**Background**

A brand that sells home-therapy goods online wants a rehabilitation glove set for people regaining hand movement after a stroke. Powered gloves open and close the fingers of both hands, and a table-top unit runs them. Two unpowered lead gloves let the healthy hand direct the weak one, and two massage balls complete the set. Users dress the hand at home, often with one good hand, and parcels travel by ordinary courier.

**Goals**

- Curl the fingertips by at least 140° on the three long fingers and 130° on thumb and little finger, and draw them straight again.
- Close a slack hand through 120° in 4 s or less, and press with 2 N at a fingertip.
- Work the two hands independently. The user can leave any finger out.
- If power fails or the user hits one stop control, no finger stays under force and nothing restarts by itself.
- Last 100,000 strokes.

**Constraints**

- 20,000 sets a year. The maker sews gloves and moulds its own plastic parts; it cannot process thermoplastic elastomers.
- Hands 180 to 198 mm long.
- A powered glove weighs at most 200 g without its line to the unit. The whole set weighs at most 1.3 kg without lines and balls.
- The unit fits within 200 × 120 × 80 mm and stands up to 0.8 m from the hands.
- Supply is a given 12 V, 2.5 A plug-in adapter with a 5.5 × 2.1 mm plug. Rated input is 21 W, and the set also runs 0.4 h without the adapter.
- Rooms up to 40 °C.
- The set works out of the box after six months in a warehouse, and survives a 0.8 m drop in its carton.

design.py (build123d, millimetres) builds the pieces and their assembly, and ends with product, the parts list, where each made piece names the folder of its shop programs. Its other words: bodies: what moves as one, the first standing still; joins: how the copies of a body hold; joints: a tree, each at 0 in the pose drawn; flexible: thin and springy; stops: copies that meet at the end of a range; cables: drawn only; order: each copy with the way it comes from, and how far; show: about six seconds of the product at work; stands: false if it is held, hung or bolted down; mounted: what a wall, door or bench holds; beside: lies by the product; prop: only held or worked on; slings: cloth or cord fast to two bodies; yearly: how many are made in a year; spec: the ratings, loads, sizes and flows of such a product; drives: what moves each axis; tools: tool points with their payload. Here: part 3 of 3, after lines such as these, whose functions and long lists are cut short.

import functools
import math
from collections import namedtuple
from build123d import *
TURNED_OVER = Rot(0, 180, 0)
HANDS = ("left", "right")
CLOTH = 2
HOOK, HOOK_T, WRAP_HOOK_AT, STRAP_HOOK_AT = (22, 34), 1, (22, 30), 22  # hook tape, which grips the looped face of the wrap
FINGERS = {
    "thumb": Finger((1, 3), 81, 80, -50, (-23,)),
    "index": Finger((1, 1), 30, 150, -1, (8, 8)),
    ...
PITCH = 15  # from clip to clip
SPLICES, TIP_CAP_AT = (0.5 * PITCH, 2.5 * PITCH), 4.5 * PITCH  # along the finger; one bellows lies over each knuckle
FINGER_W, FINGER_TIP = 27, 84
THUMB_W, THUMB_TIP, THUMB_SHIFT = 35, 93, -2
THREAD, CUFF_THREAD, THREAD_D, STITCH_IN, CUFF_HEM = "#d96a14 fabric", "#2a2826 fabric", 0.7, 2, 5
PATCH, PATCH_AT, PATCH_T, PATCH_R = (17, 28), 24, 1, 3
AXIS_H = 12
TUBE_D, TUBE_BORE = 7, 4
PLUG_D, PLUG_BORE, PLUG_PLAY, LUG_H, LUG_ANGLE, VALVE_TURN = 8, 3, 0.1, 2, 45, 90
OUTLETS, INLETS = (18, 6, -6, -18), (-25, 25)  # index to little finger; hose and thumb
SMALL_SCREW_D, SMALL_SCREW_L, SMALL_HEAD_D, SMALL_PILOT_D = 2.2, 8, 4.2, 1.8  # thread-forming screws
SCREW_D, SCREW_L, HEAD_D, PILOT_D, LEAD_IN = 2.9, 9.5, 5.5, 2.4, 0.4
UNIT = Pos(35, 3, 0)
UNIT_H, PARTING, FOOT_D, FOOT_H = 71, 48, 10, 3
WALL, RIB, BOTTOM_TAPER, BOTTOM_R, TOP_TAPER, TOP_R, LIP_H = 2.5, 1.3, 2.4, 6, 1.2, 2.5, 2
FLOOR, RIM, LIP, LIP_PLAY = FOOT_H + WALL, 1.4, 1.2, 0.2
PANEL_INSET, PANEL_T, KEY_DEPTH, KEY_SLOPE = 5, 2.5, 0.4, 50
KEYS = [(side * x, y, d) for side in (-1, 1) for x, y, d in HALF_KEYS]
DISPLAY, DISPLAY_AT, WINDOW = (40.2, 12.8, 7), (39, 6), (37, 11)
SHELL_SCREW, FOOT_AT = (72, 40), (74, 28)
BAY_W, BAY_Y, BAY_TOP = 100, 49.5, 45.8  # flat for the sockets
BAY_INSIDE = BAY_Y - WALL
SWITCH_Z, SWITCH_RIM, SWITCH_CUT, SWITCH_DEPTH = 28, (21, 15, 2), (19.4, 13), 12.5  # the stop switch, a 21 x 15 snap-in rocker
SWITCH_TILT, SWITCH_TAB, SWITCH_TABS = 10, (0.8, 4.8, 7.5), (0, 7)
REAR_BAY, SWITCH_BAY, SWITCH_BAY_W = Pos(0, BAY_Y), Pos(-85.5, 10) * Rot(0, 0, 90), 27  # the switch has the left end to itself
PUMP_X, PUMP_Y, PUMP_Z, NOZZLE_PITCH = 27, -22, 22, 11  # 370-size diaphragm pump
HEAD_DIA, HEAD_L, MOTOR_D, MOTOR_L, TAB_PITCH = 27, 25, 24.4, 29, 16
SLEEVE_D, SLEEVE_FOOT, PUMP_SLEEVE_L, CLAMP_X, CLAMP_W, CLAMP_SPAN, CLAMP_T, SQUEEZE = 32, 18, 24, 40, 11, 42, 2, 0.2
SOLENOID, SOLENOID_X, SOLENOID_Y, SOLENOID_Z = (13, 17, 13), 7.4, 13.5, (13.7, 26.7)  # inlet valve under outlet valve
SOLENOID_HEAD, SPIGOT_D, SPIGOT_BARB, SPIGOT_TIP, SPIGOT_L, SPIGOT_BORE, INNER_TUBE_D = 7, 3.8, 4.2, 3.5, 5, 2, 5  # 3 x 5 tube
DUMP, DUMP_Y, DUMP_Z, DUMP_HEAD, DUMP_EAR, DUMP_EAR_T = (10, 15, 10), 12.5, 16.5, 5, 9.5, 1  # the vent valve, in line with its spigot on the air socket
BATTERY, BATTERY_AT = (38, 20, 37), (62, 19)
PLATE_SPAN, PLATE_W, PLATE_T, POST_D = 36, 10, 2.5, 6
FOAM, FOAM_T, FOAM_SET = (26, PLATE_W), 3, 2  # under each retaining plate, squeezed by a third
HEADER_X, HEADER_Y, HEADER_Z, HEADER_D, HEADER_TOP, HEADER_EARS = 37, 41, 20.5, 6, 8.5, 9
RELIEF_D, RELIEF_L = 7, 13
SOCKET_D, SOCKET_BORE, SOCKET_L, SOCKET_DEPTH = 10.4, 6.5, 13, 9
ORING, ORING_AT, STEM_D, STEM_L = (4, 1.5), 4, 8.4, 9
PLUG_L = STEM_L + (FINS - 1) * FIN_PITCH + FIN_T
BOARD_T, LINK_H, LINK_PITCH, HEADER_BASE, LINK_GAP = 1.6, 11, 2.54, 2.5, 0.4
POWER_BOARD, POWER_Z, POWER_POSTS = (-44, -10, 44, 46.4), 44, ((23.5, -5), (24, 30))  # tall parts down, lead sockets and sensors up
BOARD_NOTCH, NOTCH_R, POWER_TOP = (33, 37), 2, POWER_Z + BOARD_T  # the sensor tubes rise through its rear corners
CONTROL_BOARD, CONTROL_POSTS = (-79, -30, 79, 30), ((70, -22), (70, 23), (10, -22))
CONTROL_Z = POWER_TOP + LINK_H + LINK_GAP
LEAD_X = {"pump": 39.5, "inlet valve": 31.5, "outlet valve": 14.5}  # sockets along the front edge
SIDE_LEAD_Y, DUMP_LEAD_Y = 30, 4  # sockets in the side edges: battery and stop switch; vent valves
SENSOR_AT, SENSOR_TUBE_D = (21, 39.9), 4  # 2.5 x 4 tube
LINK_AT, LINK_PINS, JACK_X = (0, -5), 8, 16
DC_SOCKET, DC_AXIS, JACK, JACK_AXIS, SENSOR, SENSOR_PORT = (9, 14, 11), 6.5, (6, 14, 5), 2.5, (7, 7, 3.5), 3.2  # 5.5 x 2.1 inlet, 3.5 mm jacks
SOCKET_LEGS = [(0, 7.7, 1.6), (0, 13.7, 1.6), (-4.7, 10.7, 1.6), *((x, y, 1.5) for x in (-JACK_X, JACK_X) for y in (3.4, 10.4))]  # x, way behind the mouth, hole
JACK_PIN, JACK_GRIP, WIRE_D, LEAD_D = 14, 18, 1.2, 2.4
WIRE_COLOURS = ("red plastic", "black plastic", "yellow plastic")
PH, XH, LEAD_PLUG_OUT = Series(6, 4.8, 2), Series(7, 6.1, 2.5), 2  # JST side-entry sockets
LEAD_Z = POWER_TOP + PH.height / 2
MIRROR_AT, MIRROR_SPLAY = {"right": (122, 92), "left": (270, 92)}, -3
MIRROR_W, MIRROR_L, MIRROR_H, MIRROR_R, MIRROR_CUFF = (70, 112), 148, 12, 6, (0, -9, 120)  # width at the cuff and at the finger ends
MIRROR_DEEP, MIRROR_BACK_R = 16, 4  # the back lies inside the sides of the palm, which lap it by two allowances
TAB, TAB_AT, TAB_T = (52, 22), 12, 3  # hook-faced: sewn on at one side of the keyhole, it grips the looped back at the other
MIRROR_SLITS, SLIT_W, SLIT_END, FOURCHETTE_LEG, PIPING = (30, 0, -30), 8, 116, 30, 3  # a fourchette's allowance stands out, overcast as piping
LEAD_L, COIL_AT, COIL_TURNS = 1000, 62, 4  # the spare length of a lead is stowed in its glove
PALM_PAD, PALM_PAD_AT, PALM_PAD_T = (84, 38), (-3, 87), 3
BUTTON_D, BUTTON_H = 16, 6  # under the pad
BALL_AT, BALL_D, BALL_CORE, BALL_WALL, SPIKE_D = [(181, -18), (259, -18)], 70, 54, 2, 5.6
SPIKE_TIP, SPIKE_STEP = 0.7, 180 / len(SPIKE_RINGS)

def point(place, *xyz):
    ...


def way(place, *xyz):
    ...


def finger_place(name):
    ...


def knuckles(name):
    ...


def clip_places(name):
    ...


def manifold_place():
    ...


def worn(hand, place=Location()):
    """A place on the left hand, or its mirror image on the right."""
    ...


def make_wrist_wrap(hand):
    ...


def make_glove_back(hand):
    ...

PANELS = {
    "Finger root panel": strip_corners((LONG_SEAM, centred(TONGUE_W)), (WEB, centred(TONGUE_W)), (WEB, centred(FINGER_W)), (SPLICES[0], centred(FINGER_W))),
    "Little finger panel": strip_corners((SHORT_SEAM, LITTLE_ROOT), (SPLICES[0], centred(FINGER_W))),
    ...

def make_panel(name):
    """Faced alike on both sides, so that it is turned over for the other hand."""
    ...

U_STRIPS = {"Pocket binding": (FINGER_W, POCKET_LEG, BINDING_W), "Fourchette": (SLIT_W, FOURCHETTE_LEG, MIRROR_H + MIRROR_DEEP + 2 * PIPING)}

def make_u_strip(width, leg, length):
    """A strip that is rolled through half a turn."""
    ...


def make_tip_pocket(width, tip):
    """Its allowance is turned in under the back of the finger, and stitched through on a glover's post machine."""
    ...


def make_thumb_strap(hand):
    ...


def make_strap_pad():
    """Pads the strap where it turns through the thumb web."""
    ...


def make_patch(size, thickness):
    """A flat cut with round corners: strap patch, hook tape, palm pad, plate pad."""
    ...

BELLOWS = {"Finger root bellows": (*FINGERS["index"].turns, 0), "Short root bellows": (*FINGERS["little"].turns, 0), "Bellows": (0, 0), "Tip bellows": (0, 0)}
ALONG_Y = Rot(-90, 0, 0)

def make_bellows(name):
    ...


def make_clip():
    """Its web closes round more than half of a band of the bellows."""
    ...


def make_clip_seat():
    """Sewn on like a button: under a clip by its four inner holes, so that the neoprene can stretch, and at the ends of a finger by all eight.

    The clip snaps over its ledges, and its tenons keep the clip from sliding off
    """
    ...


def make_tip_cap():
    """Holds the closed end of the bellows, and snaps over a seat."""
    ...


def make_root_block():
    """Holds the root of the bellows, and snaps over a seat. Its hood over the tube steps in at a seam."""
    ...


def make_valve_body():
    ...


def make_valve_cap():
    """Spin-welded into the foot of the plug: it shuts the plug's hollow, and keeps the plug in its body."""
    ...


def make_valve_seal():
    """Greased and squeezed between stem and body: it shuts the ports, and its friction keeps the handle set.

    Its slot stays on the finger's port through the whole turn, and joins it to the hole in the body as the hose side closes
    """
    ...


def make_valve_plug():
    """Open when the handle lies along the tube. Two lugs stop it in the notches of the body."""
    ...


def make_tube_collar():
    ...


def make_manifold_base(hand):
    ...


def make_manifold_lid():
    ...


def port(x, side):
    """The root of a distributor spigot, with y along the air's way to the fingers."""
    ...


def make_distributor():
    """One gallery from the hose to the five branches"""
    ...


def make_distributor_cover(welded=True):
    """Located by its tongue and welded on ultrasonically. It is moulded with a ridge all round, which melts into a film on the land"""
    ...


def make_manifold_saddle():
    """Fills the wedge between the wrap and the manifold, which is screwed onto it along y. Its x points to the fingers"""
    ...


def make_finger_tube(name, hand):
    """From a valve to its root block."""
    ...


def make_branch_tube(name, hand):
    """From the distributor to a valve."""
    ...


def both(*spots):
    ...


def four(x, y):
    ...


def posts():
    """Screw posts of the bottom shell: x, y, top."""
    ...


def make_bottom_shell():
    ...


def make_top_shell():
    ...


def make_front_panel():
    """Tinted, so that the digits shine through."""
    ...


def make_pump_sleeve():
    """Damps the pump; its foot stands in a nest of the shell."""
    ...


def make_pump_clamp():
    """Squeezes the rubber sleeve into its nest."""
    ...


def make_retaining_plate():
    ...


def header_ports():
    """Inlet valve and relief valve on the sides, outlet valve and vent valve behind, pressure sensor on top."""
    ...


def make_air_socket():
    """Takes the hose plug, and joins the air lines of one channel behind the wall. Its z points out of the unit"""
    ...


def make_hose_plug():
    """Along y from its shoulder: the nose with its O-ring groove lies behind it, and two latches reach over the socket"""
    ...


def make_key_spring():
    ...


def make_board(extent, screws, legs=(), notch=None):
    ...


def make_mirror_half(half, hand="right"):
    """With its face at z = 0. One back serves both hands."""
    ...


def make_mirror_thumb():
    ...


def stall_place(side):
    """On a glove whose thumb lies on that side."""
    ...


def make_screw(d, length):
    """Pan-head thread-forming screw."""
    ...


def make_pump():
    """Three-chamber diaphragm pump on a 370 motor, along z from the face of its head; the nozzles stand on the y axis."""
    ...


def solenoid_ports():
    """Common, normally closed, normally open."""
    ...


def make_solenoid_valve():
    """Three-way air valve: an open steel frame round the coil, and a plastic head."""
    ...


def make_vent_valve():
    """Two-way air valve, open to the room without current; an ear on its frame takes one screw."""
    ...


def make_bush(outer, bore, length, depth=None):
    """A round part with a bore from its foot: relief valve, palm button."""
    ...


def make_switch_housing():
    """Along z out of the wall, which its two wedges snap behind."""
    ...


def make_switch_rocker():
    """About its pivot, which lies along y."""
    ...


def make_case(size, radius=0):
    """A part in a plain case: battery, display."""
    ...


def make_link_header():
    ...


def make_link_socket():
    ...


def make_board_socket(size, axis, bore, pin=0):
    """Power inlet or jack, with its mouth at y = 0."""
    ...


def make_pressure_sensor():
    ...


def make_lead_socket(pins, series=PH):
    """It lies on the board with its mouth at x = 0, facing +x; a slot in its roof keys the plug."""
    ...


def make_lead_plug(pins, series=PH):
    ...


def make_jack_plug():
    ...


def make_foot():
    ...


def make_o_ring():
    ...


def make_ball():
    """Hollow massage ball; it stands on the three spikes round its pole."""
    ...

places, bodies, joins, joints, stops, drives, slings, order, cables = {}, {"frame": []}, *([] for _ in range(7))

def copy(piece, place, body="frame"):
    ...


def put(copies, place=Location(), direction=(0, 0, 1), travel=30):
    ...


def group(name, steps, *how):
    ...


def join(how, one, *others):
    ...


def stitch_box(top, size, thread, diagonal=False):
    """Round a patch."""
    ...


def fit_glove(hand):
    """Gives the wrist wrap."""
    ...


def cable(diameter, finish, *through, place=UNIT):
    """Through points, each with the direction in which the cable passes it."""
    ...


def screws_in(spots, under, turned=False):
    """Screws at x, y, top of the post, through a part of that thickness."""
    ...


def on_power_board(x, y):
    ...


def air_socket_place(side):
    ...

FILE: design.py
def fit_channel(side):
    """Pump, valves and air lines for one hand. Gives its air socket.

    With both coils on, the pump draws from the room and fills the glove; with both off, it empties the glove into the room.
    The vent valve is held shut while the hand works. Without current it opens the glove to the room, under pressure or suction.
    """
    def line(diameter, finish, *through):
        cable(diameter, finish, *(((side * at[0], *at[1:]), (side * heading[0], *heading[1:])) for at, heading in through))

    axis = UNIT * Pos(side * PUMP_X, PUMP_Y, PUMP_Z) * Rot(0, 90 * side, 0) * Rot(0, 0, 90 * side)
    pump, sleeve = copy("Pump", axis), copy("Pump sleeve", axis * Pos(0, 0, CLAMP_X - PUMP_X))
    clamp = copy("Pump clamp", UNIT * Pos(side * CLAMP_X, PUMP_Y, PUMP_Z))
    join("press", sleeve, pump)
    order.extend([*group(f"pump {side}", [{"put": [pump]}, put(sleeve, axis, (0, 0, -1))], UNIT, (0, 0, 1), 50), put(clamp, travel=40)])
    order.append(put(screws_in([p for p in posts()["clamp"] if p[0] * side > 0], PLATE_T), travel=40))
    for z in SOLENOID_Z:
        order.append(put(copy("Solenoid valve", UNIT * Pos(side * SOLENOID_X, SOLENOID_Y, z) * (TURNED_OVER if side < 0 else Location())), travel=50))

    vent = copy("Vent valve", UNIT * Pos(side * HEADER_X, DUMP_Y, DUMP_Z) * (TURNED_OVER if side > 0 else Location()))
    header = air_socket_place(side)
    socket = copy("Air socket", header)
    relief_port = header * header_ports()[side < 0] * Pos(0, 0, 0.8)
    relief = copy("Relief valve", relief_port)
    join("press", socket, relief)
    order.extend(group(f"air socket {side}", [{"put": [socket]}, put(relief, relief_port, travel=8)], UNIT))
    order[-1] = {"put": order[-1]["put"], "path": [[0, BAY_INSIDE - HEADER_Y - SOCKET_L - 0.3, 0], [0, 0, 45]]}
    order.append(put([copy("Small screw", header * Pos(ear, 0, BAY_Y - HEADER_Y)) for ear in (-HEADER_EARS, HEADER_EARS)], header, travel=12))
    order.extend([put(vent, travel=50), put(screws_in([posts()["vents"][side > 0]], DUMP_EAR_T), travel=40)])

    common, closed, opened = (p.position + (SOLENOID_X, SOLENOID_Y) for p in solenoid_ports())
    for z, level in zip(SOLENOID_Z, (-1, 1)):  # pump inlet to the lower valve, pump outlet to the upper
        nozzle = PUMP_Z + level * NOZZLE_PITCH / 2
        line(INNER_TUBE_D, "white silicone", ((PUMP_X, PUMP_Y, nozzle), (-1, 0, 0)), ((PUMP_X - SPIGOT_L, PUMP_Y, nozzle), (-1, 0, 0)), ((SOLENOID_X + 4.4, PUMP_Y + 4.4, (nozzle + z) / 2), (-1, 1, (z - nozzle) / 10)), ((SOLENOID_X, common.Y - SPIGOT_L, z), (0, 1, 0)), ((SOLENOID_X, common.Y, z), (0, 1, 0)))
    low, high = SOLENOID_Z
    line(INNER_TUBE_D, "white silicone", ((opened.X, opened.Y, low), (0, 1, 0)), ((opened.X, HEADER_Y - 15, low), (0, 1, 0)), ((opened.X + 4.4, HEADER_Y - 4.4, low), (1, 1, 0)), ((opened.X + 15, HEADER_Y, low), (1, 0, 0)), ((HEADER_X - HEADER_D / 2, HEADER_Y, low), (1, 0, 0)))
    line(INNER_TUBE_D, "white silicone", ((closed.X, closed.Y, high), (1, 0, 0)), ((HEADER_X - 16, closed.Y, high), (1, 0, 0)), ((HEADER_X - 4.7, closed.Y + 4.7, high), (1, 1, 0)), ((HEADER_X, closed.Y + 16, high), (0, 1, 0)), ((HEADER_X, HEADER_Y - HEADER_D / 2, high), (0, 1, 0)))
    line(INNER_TUBE_D, "white silicone", *(((HEADER_X, y, DUMP_Z), (0, 1, 0)) for y in (DUMP_Y + DUMP[1] / 2 + DUMP_HEAD, HEADER_Y - HEADER_D / 2)))

    (x, y), port_top = SENSOR_AT, POWER_TOP + SENSOR[2] + SPIGOT_L
    rise = [((HEADER_X, HEADER_Y, z), (0, 0, 1)) for z in (HEADER_Z + HEADER_TOP, port_top)]
    crown = (((HEADER_X + x) / 2, (HEADER_Y + y) / 2, port_top + (HEADER_X - x) / 2), (x - HEADER_X, y - HEADER_Y, 0))
    line(SENSOR_TUBE_D, "white silicone", *rise, crown, *(((x, y, z), (0, 0, -1)) for z in (port_top, port_top - SPIGOT_L)))

    # The leads rise in front of the power board, and loop back into their plugs with slack.
    tab, coil, plug_end = PUMP_X + HEAD_L + MOTOR_L + 1.8, SOLENOID_X + SOLENOID[2] / 2 - 1.2, POWER_BOARD[1] - LEAD_PLUG_OUT
    loop = lambda x: [((x, plug_end - 6, POWER_Z - 3.5), (0, -1, 0.1)), ((x, plug_end - 11, LEAD_Z - 3), (0, 0, 1)), ((x, plug_end - 6, LEAD_Z + 1), (0, 1, 0)), ((x, plug_end, LEAD_Z), (0, 1, 0))]
    for pole, colour in zip((-1, 1), WIRE_COLOURS):
        pump_x, inlet_x, outlet_x = (x + pole * PH.pitch / 2 for x in LEAD_X.values())
        y = PUMP_Y + pole * TAB_PITCH / 2
        line(WIRE_D, colour, ((tab, y, PUMP_Z + 1), (0, 0, 1)), ((tab - 6, y, POWER_Z - 4), (-1, 0, 0.6)), ((pump_x + 10, plug_end - 14 + 2 * pole, LEAD_Z), (-1, 0, 0)), ((pump_x, plug_end - 3, LEAD_Z), (0, 1, 0)), ((pump_x, plug_end, LEAD_Z), (0, 1, 0)))
        line(WIRE_D, colour, ((coil, SOLENOID_Y - 5.8 + 0.7 * pole, high + 1), (1, 0, 0)), ((outlet_x + 3, 2, high + 8), (0, -1, 0.7)), *loop(outlet_x))
        y = SOLENOID_Y + 5.5 + 0.7 * pole
        line(WIRE_D, colour, ((coil, y, low), (1, 0, 0)), ((coil + 9, y, low), (1, 0, 0)), ((inlet_x - 3.5, 14, high), (0, -0.5, 1)), ((inlet_x - 1, 0, POWER_Z - 6), (0.1, -1, 0.3)), *loop(inlet_x))
        y, edge = DUMP_LEAD_Y + pole * PH.pitch / 2, POWER_BOARD[2] + LEAD_PLUG_OUT
        start = ((HEADER_X, DUMP_Y - 5 + 0.7 * pole, DUMP_Z + DUMP[2] / 2 - 1.2), (1, -0.3, 0.8))
        line(WIRE_D, colour, start, ((edge, y, high + 2), (1, 0, 1)), ((edge + 9, y, POWER_Z - 1), (0, 0, 1)), *(((x, y, LEAD_Z), (-1, 0, 0)) for x in (edge + 4, edge)))
    return socket


def fit_stop_switch():
    """A knock on its rocker, which stands proud of the left end, parts adapter and battery from all but the charger: both gloves vent.

    The controller loses its supply too, and wakes idle: nothing moves again until a start key is touched. The unit is shipped and stored so.
    """
    place = UNIT * SWITCH_BAY * Pos(0, 0, SWITCH_Z) * ALONG_Y
    pivot = place * Pos(0, 0, SWITCH_RIM[2] / 2)
    housing, rocker = copy("Stop switch", place), copy("Stop rocker", pivot * Rot(0, SWITCH_TILT, 0), "stop rocker")
    joints.append({"name": "stop switch", "type": "hinge", "on": "frame", "moves": "stop rocker", "at": list(pivot.position), "axis": list(way(place, 0, -1, 0)), "range": [0, 2 * SWITCH_TILT], "holds_by": [rocker, housing]})
    order.append(put([housing, rocker], place))
    edge, z = POWER_BOARD[0] - LEAD_PLUG_OUT, POWER_TOP + XH.height / 2
    for x, pole in zip(SWITCH_TABS, (-1, 1)):
        tab, y = point(SWITCH_BAY, x, -SWITCH_DEPTH - SWITCH_TAB[2] / 2, SWITCH_Z + SWITCH_TAB[1] / 2), SIDE_LEAD_Y + pole * XH.pitch / 2
        cable(WIRE_D, WIRE_COLOURS[0], (tab, (0, 0, 1)), (tab + (2, 4, 12), (0.5, 1, 1)), *(((at, y, z), (1, 0, 0)) for at in (edge - 5, edge)))
    return housing


def fit_power_board():
    """The leads are plugged in at its edges once it is screwed down. Gives its jacks and its half of the link."""
    board = copy("Power board", UNIT * Pos(0, 0, POWER_TOP) * TURNED_OVER)
    left, front, right, rear = POWER_BOARD
    mouths = [*(("Lead", x, y, -90) for x, y in both(*((x, front) for x in LEAD_X.values()))), ("Switch", left, SIDE_LEAD_Y, 180), ("Battery", right, SIDE_LEAD_Y, 0)]
    mouths += [("Lead", left, DUMP_LEAD_Y, 180), ("Lead", right, DUMP_LEAD_Y, 0)]
    leads = [(kind, UNIT * Pos(x, y, POWER_TOP) * Rot(0, 0, facing)) for kind, x, y, facing in mouths]
    sockets, plugs = ([copy(f"{kind} {half}", place) for kind, place in leads] for half in ("socket", "plug"))
    inlet, jacks = copy("Power inlet", on_power_board(0, rear)), [copy("Jack", on_power_board(x, rear)) for x in (-JACK_X, JACK_X)]
    sensors = [copy("Pressure sensor", UNIT * Pos(x, y, POWER_TOP)) for x, y in both(SENSOR_AT)]
    link = copy("Link socket", UNIT * Pos(*LINK_AT, POWER_TOP))
    join("solder", board, *sockets, inlet, *jacks, *sensors, link)
    order.extend(group("power board", [{"put": [board]}, put([inlet, *jacks], UNIT, (0, 0, -1), 12), put([*sockets, *sensors, link])]))
    order.append(put(screws_in(posts()["board"], BOARD_T)))
    for socket, plug, (_, place) in zip(sockets, plugs, leads):
        join("press", socket, plug)
        order.append(put(plug, place, (1, 0, 0), XH.length))
    return jacks, link

def fit_top(link_socket):
    shell, panel = copy("Top shell", UNIT), copy("Front panel", UNIT * Pos(0, 0, UNIT_H - PANEL_T))
    board, face = copy("Control board", UNIT * Pos(0, 0, CONTROL_Z)), CONTROL_Z + BOARD_T
    keys = [copy("Key spring", UNIT * Pos(x, y, face)) for x, y, _ in KEYS]
    displays = [copy("Display", UNIT * Pos(x, y, face)) for x, y in both(DISPLAY_AT)]
    link = copy("Link header", UNIT * Pos(*LINK_AT, CONTROL_Z) * TURNED_OVER)
    join("solder", board, *keys, *displays, link)
    join("press", link, link_socket)
    join("glue", shell, panel)
    below = (UNIT, (0, 0, -1), 25)
    control = group("control board", [{"put": [board]}, put(keys + displays), put(link, *below)], *below)
    screws = screws_in([(x, y, face) for x, y in both(*CONTROL_POSTS)], BOARD_T, True)
    order.extend([control[0], *group("top", [{"put": [shell]}, put(panel), control[1], put(screws, *below)])])
    order.append(put(screws_in([(x, y, PARTING) for x, y in four(*SHELL_SCREW)], WALL, True), UNIT, (0, 0, -1), 60))


def fit_unit():
    """Gives the bottom shell, the air sockets and the jacks."""
    shell = copy("Bottom shell", UNIT)
    order.append({"put": [shell]})
    sockets = [fit_channel(side) for side in (-1, 1)]
    join("snap", fit_stop_switch(), shell)
    order.append(put(copy("Battery", UNIT * Pos(*BATTERY_AT, FLOOR)), travel=50))
    for name, turn in (("valves", 0), ("battery", 90)):
        one, other = posts()[name]
        place = UNIT * Pos((Vector(one) + other) / 2) * Rot(0, 0, turn)
        plate, pad = copy("Retaining plate", place), copy("Plate pad", place * Pos(0, 0, -FOAM_T))
        join("glue", plate, pad)
        order.extend(group(f"{name} plate", [{"put": [plate]}, put(pad, place, (0, 0, -1), 10)]))
        order.append(put(screws_in((one, other), PLATE_T)))
    edge = POWER_BOARD[2] + LEAD_PLUG_OUT
    for pole, colour in zip((1, -1, 0), WIRE_COLOURS):
        start, y = (edge + 4 + 1.4 * pole, BATTERY_AT[1], FLOOR + BATTERY[2]), SIDE_LEAD_Y + pole * PH.pitch
        loop = [((edge + 13, y - 10, LEAD_Z + 5), (1, 0, 0)), ((edge + 20 + 1.4 * pole, y - 4, LEAD_Z + 4), (0, 1, -0.1)), ((edge + 12, y, LEAD_Z + 1.5), (-1, 0, -0.2))]
        cable(WIRE_D, colour, (start, (0, 0, 1)), *loop, ((edge, y, LEAD_Z), (-1, 0, 0)))
    jacks, link_socket = fit_power_board()
    fit_top(link_socket)
    feet = [copy("Foot", UNIT * Pos(x, y, FOOT_H)) for x, y in four(*FOOT_AT)]
    join("glue", shell, *feet)
    order.append(put(feet, UNIT, (0, 0, -1), 10))
    return shell, sockets, jacks


def fit_hose(hand, side, socket):
    """A metre long: from the unit, along the table and up to the barb in the manifold."""
    mouth = air_socket_place(side) * Pos(0, 0, SOCKET_L)
    plug, seal = copy("Hose plug", mouth * Rot(0, 0, 90) * Rot(90, 0, 0)), copy("O-ring", mouth * Pos(0, 0, ORING_AT - SOCKET_DEPTH))
    join("press", seal, plug, socket)
    join("snap", plug, socket)
    order.extend(group(f"{hand} hose plug", [{"put": [plug]}, put(seal, mouth, (0, 0, -1), 6)], mouth, (0, 0, 1), 15))
    inlet, start = worn(hand, manifold_place() * port(INLETS[0], -1)), point(mouth, 0, 0, PLUG_L)
    back, table = way(inlet, 0, -1), TUBE_D / 2
    along_table = [(start + (0, 12, 0), (0, 1, 0)), ((start.X - 4, 150, table), (-0.1, 1, 0)), ((17 + 47 * side, 250, table), (0.55 * side - 0.15, 1, 0)), ((150 * side, 400, table), (0.8 * side, 1, 0)), ((245 * side, 400, table), (0.8 * side, -1, 0))]
    rising = [((268 * side, 275, 60), (0, -1, 0.9)), ((235 * side, 158, 200), (-0.3 * side, -0.6, 1)), ((205 * side, 107, 294), (-0.4 * side, 0, 1)), (inlet.position + back * 22, -back)]
    cable(TUBE_D, "black rubber", (start, (0, 1, 0)), *along_table, *rising, (inlet.position, -back), place=Location())


def fit_mirror_glove(hand, side, jack):
    """Gives its tab, which lies on the table. The fingertips press the button through the pad; the end of its lead is stitched to the palm against a pull"""
    place = Pos(*MIRROR_AT[hand], MIRROR_DEEP + TAB_T) * Rot(0, 0, MIRROR_SPLAY)
    tab = copy("Mirror tab", place * Pos(0, TAB_AT, -MIRROR_DEEP - TAB_T))
    back, palm = copy("Mirror back", place * TURNED_OVER * Pos(0, 0, MIRROR_DEEP)), copy(f"Mirror palm {hand}", place * Pos(0, 0, MIRROR_H))
    thumb = copy("Mirror thumb", place * stall_place(-side))
    fourchettes = [copy("Fourchette", place * Pos(x, SLIT_END + SLIT_W / 2 + FOURCHETTE_LEG, MIRROR_H + PIPING) * Rot(-90, 0, 0)) for x in MIRROR_SLITS]
    middle = place * Pos(-side * PALM_PAD_AT[0], PALM_PAD_AT[1], MIRROR_H)
    pad, button = copy("Palm pad", middle), copy("Palm button", middle * Pos(0, 0, -CLOTH - BUTTON_H))
    mouth = UNIT * Pos(side * JACK_X, POWER_BOARD[3], POWER_Z - JACK_AXIS) * Rot(-90, 0, 0)
    plug = copy("Jack plug", mouth)
    join("sew", palm, back, pad, button, thumb, *fourchettes)
    join("sew", back, tab, *fourchettes)
    join("press", plug, jack)
    steps = [{"put": [palm]}, put(pad), put(button, place, (0, 0, -1), 20), put(thumb, place, (-side, 0, 0))]
    order.extend([put(tab), put(back), *group(f"{hand} mirror palm", steps), put(fourchettes, place, (0, 1, 0), 40), put(plug, mouth, travel=20)])

    start, (x, y), table, floor = point(mouth, 0, 0, JACK_GRIP), MIRROR_AT[hand], LEAD_D / 2, CLOTH + LEAD_D / 2 - MIRROR_DEEP
    lane, under_palm = y - 17 - 3 * side, MIRROR_H - CLOTH - LEAD_D / 2 - 0.2
    run = [(start, (0, 1, 0)), (start + (11, 12, -6), (1, 0.1, -0.6)), (Vector(start.X + 40, lane, table + 4 * side + 4), (1, -0.1, -0.2)), (Vector(x - 22, lane, table), (1, 0, 0))]
    run.append((point(place, 0, -5, floor), way(place, 0.5, 1, 0)))
    spare = LEAD_L - sum((b[0] - a[0]).length for a, b in zip(run, run[1:])) - COIL_AT
    radius, steps = spare / (2 * math.pi * (COIL_TURNS + 0.25)), 8 * COIL_TURNS
    for k in range(steps + 1):
        on_coil = place * Pos(0, COIL_AT, floor + (LEAD_D + 0.2) * k / 8) * Rot(0, 0, 45 * k) * Pos(radius, 0)
        run.append((on_coil.position, way(on_coil, 0, 1, 0)))
    end = middle * Pos(BUTTON_D / 2, 0, under_palm - MIRROR_H)
    cable(LEAD_D, "black rubber", *run, *((point(end, along), way(end, -1, 0, 0)) for along in (6, 0)), place=Location())
    stitch_box(middle * Pos(0, 0, PALM_PAD_T), PALM_PAD, CUFF_THREAD)
    return tab


bottom_shell, air_sockets, jacks = fit_unit()
wraps = [fit_glove(hand) for hand in HANDS]
for hand, side, air_socket in zip(HANDS, (-1, 1), air_sockets):
    fit_hose(hand, side, air_socket)
mirror_tabs = [fit_mirror_glove(hand, side, jack) for hand, side, jack in zip(MIRROR_AT, (-1, 1), jacks)]
pole = math.radians(SPIKE_STEP / 2)
balls = [copy("Ball", Pos(x, y, BALL_D / 2 * math.cos(pole) + SPIKE_TIP * math.sin(pole))) for x, y in BALL_AT]
order.append(put(balls))


def copies(name, piece):
    return [place * piece for place in places[name]]


if __name__ == "__main__":
    assembly = Compound(children=[
        *copies("Wrist wrap left", make_wrist_wrap("left")),  # Wrist wrap left
        *copies("Glove back left", make_glove_back("left")),  # Glove back left
        *copies("Thumb strap left", make_thumb_strap("left")),  # Thumb strap left
        *copies("Manifold base left", make_manifold_base("left")),  # Manifold base left
        *copies("Wrist wrap right", make_wrist_wrap("right")),  # Wrist wrap right
        *copies("Glove back right", make_glove_back("right")),  # Glove back right
        *copies("Thumb strap right", make_thumb_strap("right")),  # Thumb strap right
        *copies("Manifold base right", make_manifold_base("right")),  # Manifold base right
        *copies("Finger root panel", make_panel("Finger root panel")),  # Finger root panel
        *copies("Finger panel", make_panel("Finger panel")),  # Finger panel
        *copies("Little finger panel", make_panel("Little finger panel")),  # Little finger panel
        *copies("Fingertip panel", make_panel("Fingertip panel")),  # Fingertip panel
        *copies("Thumb root panel", make_panel("Thumb root panel")),  # Thumb root panel
        *copies("Thumb panel", make_panel("Thumb panel")),  # Thumb panel
        *copies("Thumb tip panel", make_panel("Thumb tip panel")),  # Thumb tip panel
        *copies("Pocket binding", make_u_strip(*U_STRIPS["Pocket binding"])),  # Pocket binding
        *copies("Fingertip pocket", make_tip_pocket(FINGER_W, FINGER_TIP)),  # Fingertip pocket
        *copies("Thumb pocket", make_tip_pocket(THUMB_W, THUMB_TIP)),  # Thumb pocket
        *copies("Bellows", make_bellows("Bellows")),  # Bellows
        *copies("Tip bellows", make_bellows("Tip bellows")),  # Tip bellows
        *copies("Finger root bellows", make_bellows("Finger root bellows")),  # Finger root bellows
        *copies("Short root bellows", make_bellows("Short root bellows")),  # Short root bellows
        *copies("Strap patch", make_patch(PATCH, PATCH_T)),  # Strap patch
        *copies("Hook tape", make_patch(HOOK, HOOK_T)),  # Hook tape
        *copies("Strap pad", make_strap_pad()),  # Strap pad
        *copies("Clip", make_clip()),  # Clip
        *copies("Clip seat", make_clip_seat()),  # Clip seat
        *copies("Tip cap", make_tip_cap()),  # Tip cap
        *copies("Root block", make_root_block()),  # Root block
        *copies("Valve body", make_valve_body()),  # Valve body
        *copies("Valve plug", make_valve_plug()),  # Valve plug
        *copies("Valve cap", make_valve_cap()),  # Valve cap
        *copies("Valve seal", make_valve_seal()),  # Valve seal
        *copies("Tube collar", make_tube_collar()),  # Tube collar
        *copies("Manifold lid", make_manifold_lid()),  # Manifold lid
        *copies("Manifold saddle", make_manifold_saddle()),  # Manifold saddle
        *copies("Distributor", make_distributor()),  # Distributor
        *copies("Distributor cover", make_distributor_cover()),  # Distributor cover
        *copies("Thumb tube left", make_finger_tube("thumb", "left")),  # Thumb tube left
        *copies("Thumb branch left", make_branch_tube("thumb", "left")),  # Thumb branch left
        *copies("Index tube left", make_finger_tube("index", "left")),  # Index tube left
        *copies("Index branch left", make_branch_tube("index", "left")),  # Index branch left
        *copies("Middle tube left", make_finger_tube("middle", "left")),  # Middle tube left
        *copies("Middle branch left", make_branch_tube("middle", "left")),  # Middle branch left
        *copies("Ring tube left", make_finger_tube("ring", "left")),  # Ring tube left
        *copies("Ring branch left", make_branch_tube("ring", "left")),  # Ring branch left
        *copies("Little tube left", make_finger_tube("little", "left")),  # Little tube left
        *copies("Little branch left", make_branch_tube("little", "left")),  # Little branch left
        *copies("Thumb tube right", make_finger_tube("thumb", "right")),  # Thumb tube right
        *copies("Thumb branch right", make_branch_tube("thumb", "right")),  # Thumb branch right
        *copies("Index tube right", make_finger_tube("index", "right")),  # Index tube right
        *copies("Index branch right", make_branch_tube("index", "right")),  # Index branch right
        *copies("Middle tube right", make_finger_tube("middle", "right")),  # Middle tube right
        *copies("Middle branch right", make_branch_tube("middle", "right")),  # Middle branch right
        *copies("Ring tube right", make_finger_tube("ring", "right")),  # Ring tube right
        *copies("Ring branch right", make_branch_tube("ring", "right")),  # Ring branch right
        *copies("Little tube right", make_finger_tube("little", "right")),  # Little tube right
        *copies("Little branch right", make_branch_tube("little", "right")),  # Little branch right
        *copies("Small screw", make_screw(SMALL_SCREW_D, SMALL_SCREW_L)),  # Small screw
        *copies("Bottom shell", make_bottom_shell()),  # Bottom shell
        *copies("Top shell", make_top_shell()),  # Top shell
        *copies("Front panel", make_front_panel()),  # Front panel
        *copies("Pump", make_pump()),  # Pump
        *copies("Pump sleeve", make_pump_sleeve()),  # Pump sleeve
        *copies("Pump clamp", make_pump_clamp()),  # Pump clamp
        *copies("Solenoid valve", make_solenoid_valve()),  # Solenoid valve
        *copies("Vent valve", make_vent_valve()),  # Vent valve
        *copies("Retaining plate", make_retaining_plate()),  # Retaining plate
        *copies("Air socket", make_air_socket()),  # Air socket
        *copies("Hose plug", make_hose_plug()),  # Hose plug
        *copies("Key spring", make_key_spring()),  # Key spring
        *copies("Pressure sensor", make_pressure_sensor()),  # Pressure sensor
        *copies("Jack plug", make_jack_plug()),  # Jack plug
        *copies("Foot", make_foot()),  # Foot
        *copies("Ball", make_ball()),  # Ball
        *copies("Palm pad", make_patch(PALM_PAD, PALM_PAD_T)),  # Palm pad
        *copies("Plate pad", make_patch(FOAM, FOAM_T)),  # Plate pad
        *copies("O-ring", make_o_ring()),  # O-ring
        *copies("Screw", make_screw(SCREW_D, SCREW_L)),  # Screw
        *copies("Power board", make_board(POWER_BOARD, POWER_POSTS, SOCKET_LEGS, BOARD_NOTCH)),  # Power board
        *copies("Control board", make_board(CONTROL_BOARD, CONTROL_POSTS)),  # Control board
        *copies("Relief valve", make_bush(RELIEF_D, SPIGOT_TIP - 0.1, RELIEF_L, SPIGOT_L + 1)),  # Relief valve
        *copies("Stop switch", make_switch_housing()),  # Stop switch
        *copies("Stop rocker", make_switch_rocker()),  # Stop rocker
        *copies("Palm button", make_bush(BUTTON_D, 0, BUTTON_H)),  # Palm button
        *copies("Battery", make_case(BATTERY, 9)),  # Battery
        *copies("Display", make_case(DISPLAY)),  # Display
        *copies("Link socket", make_link_socket()),  # Link socket
        *copies("Link header", make_link_header()),  # Link header
        *copies("Power inlet", make_board_socket(DC_SOCKET, DC_AXIS, 6.3, 2)),  # Power inlet
        *copies("Jack", make_board_socket(JACK, JACK_AXIS, 3.5)),  # Jack
        *copies("Lead socket", make_lead_socket(2)),  # Lead socket
        *copies("Lead plug", make_lead_plug(2)),  # Lead plug
        *copies("Battery socket", make_lead_socket(3)),  # Battery socket
        *copies("Battery plug", make_lead_plug(3)),  # Battery plug
        *copies("Switch socket", make_lead_socket(2, XH)),  # Switch socket
        *copies("Switch plug", make_lead_plug(2, XH)),  # Switch plug
        *copies("Mirror palm left", make_mirror_half("palm", "left")),  # Mirror palm left
        *copies("Mirror palm right", make_mirror_half("palm", "right")),  # Mirror palm right
        *copies("Mirror back", make_mirror_half("back")),  # Mirror back
        *copies("Mirror tab", make_patch(TAB, TAB_T)),  # Mirror tab
        *copies("Mirror thumb", make_mirror_thumb()),  # Mirror thumb
        *copies("Fourchette", make_u_strip(*U_STRIPS["Fourchette"])),  # Fourchette
    ])


def made(material, finish, *names, **more):
    return {name: {"folder": name.lower().replace(" ", "_"), "material": material, "finish": finish, **more} for name in names}


def bought(name, material, grams, finish="black plastic"):
    return {"bought": name, "material": material, "grams": grams, "finish": finish}


def valves(angle, *names):
    return {f"{hand} {name} valve": angle for hand in HANDS for name in names}


def grip(share, *names):
    """Fingers at that share of their flexion; a negative share is of their extension."""
    return {f"{hand} {name} {joint}": round(abs(share) * knuckle.span[share > 0]) for hand in HANDS for name in names or FINGERS for joint, knuckle in knuckles(name).items()}


def air_line(hand, name):
    """From the hose through the hand valve to the root block, and on through the bellows. All ten lines are alike."""
    inlet = worn(hand, manifold_place() * port(INLETS[0], -1) * Pos(0, -4))
    root, tip = (list(point(worn(hand, clip_places(name)[k]), 0, 0, AXIS_H)) for k in (0, -1))
    valve = f"{hand} {name} valve"
    return [
        {"of": "air", "bar": 1, "in": list(inlet.position), "out": root, "open": {valve: 0}, "shut": {valve: VALVE_TURN}, "bore": 2},
        {"of": "air", "bar": 1, "in": root, "out": tip},
    ]


ORANGE, BLACK_CLOTH = "#f58a2a fabric", "#191817 fabric"
ROCKER_SWITCH = "snap-in rocker switch 21 x 15 with solder tabs, 1-pole, 6 A"
product = {
    "name": "Two-hand pneumatic rehabilitation glove set",
    "yearly": 20000,
    "pieces": {
        **made("fabric", BLACK_CLOTH, "Wrist wrap left", "Wrist wrap right", "Pocket binding", "Strap pad", "Hook tape"),
        **made("fabric", ORANGE, "Glove back left", "Glove back right", "Thumb strap left", "Thumb strap right", "Strap patch", "Fingertip pocket", "Thumb pocket"),
        **made("fabric", ORANGE, *PANELS, flexible=True),
        **made("LDPE", "#161616 plastic", *BELLOWS, flexible=True),
        **made("HDPE", "#1c1c1c plastic", "Tip cap", "Root block"),
        **made("PP", "#1c1c1c plastic", "Clip", "Clip seat", "Manifold saddle"),
        **made("PP", "white plastic", "Valve body", "Tube collar"),
        **made("HDPE", "white plastic", "Valve plug", "Valve cap"),
        **made("silicone", "white silicone", "Valve seal"),
        **made("ABS", "#2c2c30 plastic", "Manifold base left", "Manifold base right", "Manifold lid", "Distributor"),
        **made("ABS", "#2c2c30 plastic", "Distributor cover", set=True),
        **made("foam", "black foam", "Plate pad"),
        **{f"{name.capitalize()} {part} {hand}": {"bought": "silicone hose 4 x 7, cut to length", "material": "silicone", "finish": "black rubber", "flexible": True} for name in FINGERS for part in ("tube", "branch") for hand in HANDS},
        **made("ABS", "#f79a1e plastic", "Top shell"),
        **made("ABS", "#b9b6b4 plastic", "Bottom shell", "Pump clamp", "Retaining plate"),
        **made("PC", "#38383a smoked translucent plastic", "Front panel"),
        **made("acetal (POM)", "white plastic", "Air socket", "Hose plug"),
        **made("rubber NR", "black rubber", "Pump sleeve"),
        **made("spring steel", "tin", "Key spring"),
        **made("FR4", "green plastic", "Power board", "Control board"),
        **made("fabric", BLACK_CLOTH, "Palm pad", "Mirror palm left", "Mirror palm right", "Mirror back", "Mirror tab", "Mirror thumb", "Fourchette"),
        "Pump": bought("370 diaphragm air pump with DC motor, 7.4 V 3.5 W, 3 L/min free, +120 / -50 kPa at most", "steel", 62, "zinc steel"),
        "Solenoid valve": bought("three-way miniature solenoid air valve, 7.4 V 1 W", "steel", 15, "zinc steel"),
        "Vent valve": bought("two-way miniature solenoid vent valve, normally open, 1.5 mm orifice, -60 to +150 kPa, 7.4 V 0.75 W", "steel", 8, "zinc steel"),
        "Relief valve": bought("miniature air relief valve, 110 kPa, with a push-on silicone body", "silicone", 1, "white silicone"),
        "Stop switch": bought(ROCKER_SWITCH, "PA6", 2.8),
        "Stop rocker": bought(ROCKER_SWITCH, "PA6", 0.9, "red plastic"),
        "Battery": bought("lithium-ion pack 2 x 18350, 7.4 V 1200 mAh, with protection and thermistor", "steel", 56, "#2a62c9 plastic"),
        "Pressure sensor": bought("XGZP6859D pressure sensor, -100 to +200 kPa, 5 V", "PPS-GF40", 0.5),
        "Display": bought("LTC-4627JR four-digit LED display", "PC", 4),
        "Power inlet": bought("DC barrel socket 5.5 x 2.1 for boards, 24 V 5 A", "PBT-GF30", 1.5),
        "Jack": bought("3.5 mm jack socket for boards", "PBT-GF30", 0.6),
        "Jack plug": bought("3.5 mm moulded jack plug", "PVC", 2),
        "Link socket": bought("board-to-board connector, socket 1 x 8, 2.54 mm, 3 A", "PBT-GF30", 0.7),
        "Link header": bought("board-to-board connector, plug 1 x 8, 2.54 mm, 3 A", "PBT-GF30", 0.5),
        "Lead socket": bought("JST PH side-entry board socket, 2 pins, 2 A", "PA6", 0.1, "white plastic"),
        "Lead plug": bought("JST PH crimp plug, 2 pins, 2 A", "PA6", 0.1, "white plastic"),
        "Battery socket": bought("JST PH side-entry board socket, 3 pins, 2 A", "PA6", 0.2, "white plastic"),
        "Battery plug": bought("JST PH crimp plug, 3 pins, 2 A", "PA6", 0.2, "white plastic"),
        "Switch socket": bought("JST XH side-entry board socket, 2 pins, 3 A", "PA6", 0.3, "white plastic"),
        "Switch plug": bought("JST XH crimp plug, 2 pins, 3 A", "PA6", 0.2, "white plastic"),
        "Palm button": bought("sew-in palm push button, 5 V 50 mA", "ABS", 2),
        "Ball": {**bought("spiked massage ball 70 mm", "PVC", 35, "#2fb4f0 plastic"), "prop": True},
        "O-ring": {"bought": "ORING 4x1.5"},
        "Foot": {"bought": "FOOT 10x3"},
        "Screw": {"bought": "TAPPING 2.9x9.5"},
        "Small screw": {"bought": "TAPPING 2.2x8"},
    },
    "bodies": bodies,
    "joins": joins,
    "joints": joints,
    "stops": stops,
    "drives": drives,
    "slings": slings,
    "tools": [{"on": f"Tip cap-{5 * k + 3}", "at": list(worn(hand, finger_place("middle") * Pos(0, TIP_CAP_AT + PITCH / 2, -CLOTH)).position), "payload_kg": 0.2} for k, hand in enumerate(HANDS)],
    # Rails. VIN: 12 V +-10 %, 2.5 A from a plug-in adapter at the power inlet, through a 3 A fuse and a MOSFET against reversed poles. With all drives on, the unit takes 1.8 A.
    # +9V2: 3 A from a step-down converter on VIN. The charger takes 0.3 A of it; the controller sheds that while a programme runs, and ramps the pumps up one after the other.
    # VM: 6 to 8.8 V, 2.1 A, with 470 uF: from +9V2, or from the battery through its own 2.5 A fuse, with a diode each.
    # VD: from VM through the stop switch, two wires and an XH plug. It feeds pumps and coils, which are pulsed down to 7.4 V, and the regulator; switched off, the battery gives some tens of microamperes.
    # +5V: 0.15 A from a regulator on VD, for the controller, sensors, keys and displays.
    # Each pump (0.5 A), solenoid valve (0.14 A) and vent valve (0.1 A): a MOSFET with a flyback diode on the power board, two wires, a PH plug.
    # Battery: three wires (plus, minus, thermistor), a PH plug. Pressure sensors: on the power board, a bus for each side.
    # Touch keys and displays: on the control board, through the 8-pin link. Palm buttons: a two-core lead to each jack.
    # The stop switch cuts drives and controller, which then waits for a start key; the power and pause keys, and the watchdog, let the gates fall.
    # Without current, the vent valves open both gloves to the room, from pressure or suction; a finger whose hand valve is shut is open to the room there.
    "cables": cables,
    "order": order,
    "show": [
        {"move": {**grip(0.7), **grip(0.95, "little"), **grip(0.3, "thumb")}, "seconds": 2.1},
        {"move": grip(-0.5), "seconds": 2.2},
        {"move": {**grip(0), **valves(VALVE_TURN, "middle", "ring", "little")}, "seconds": 0.4},
        {"move": {**grip(0.7, "index"), **grip(0.41, "thumb")}, "seconds": 1.9},
        {"move": grip(0), "seconds": 1.9},
        {"move": valves(0, "middle", "ring", "little"), "seconds": 0.4},
    ],
    # Nothing is screwed down: the unit stands on its feet, and the wearer's wrists carry the wraps
    "stands": False,
    "mounted": [bottom_shell, *wraps],
    "beside": [*mirror_tabs, *balls],
    "spec": {"grams": 1180, "volts": 12, "watts": 21, "run_hours": 0.4, "flows": air_line("left", "middle")},
}
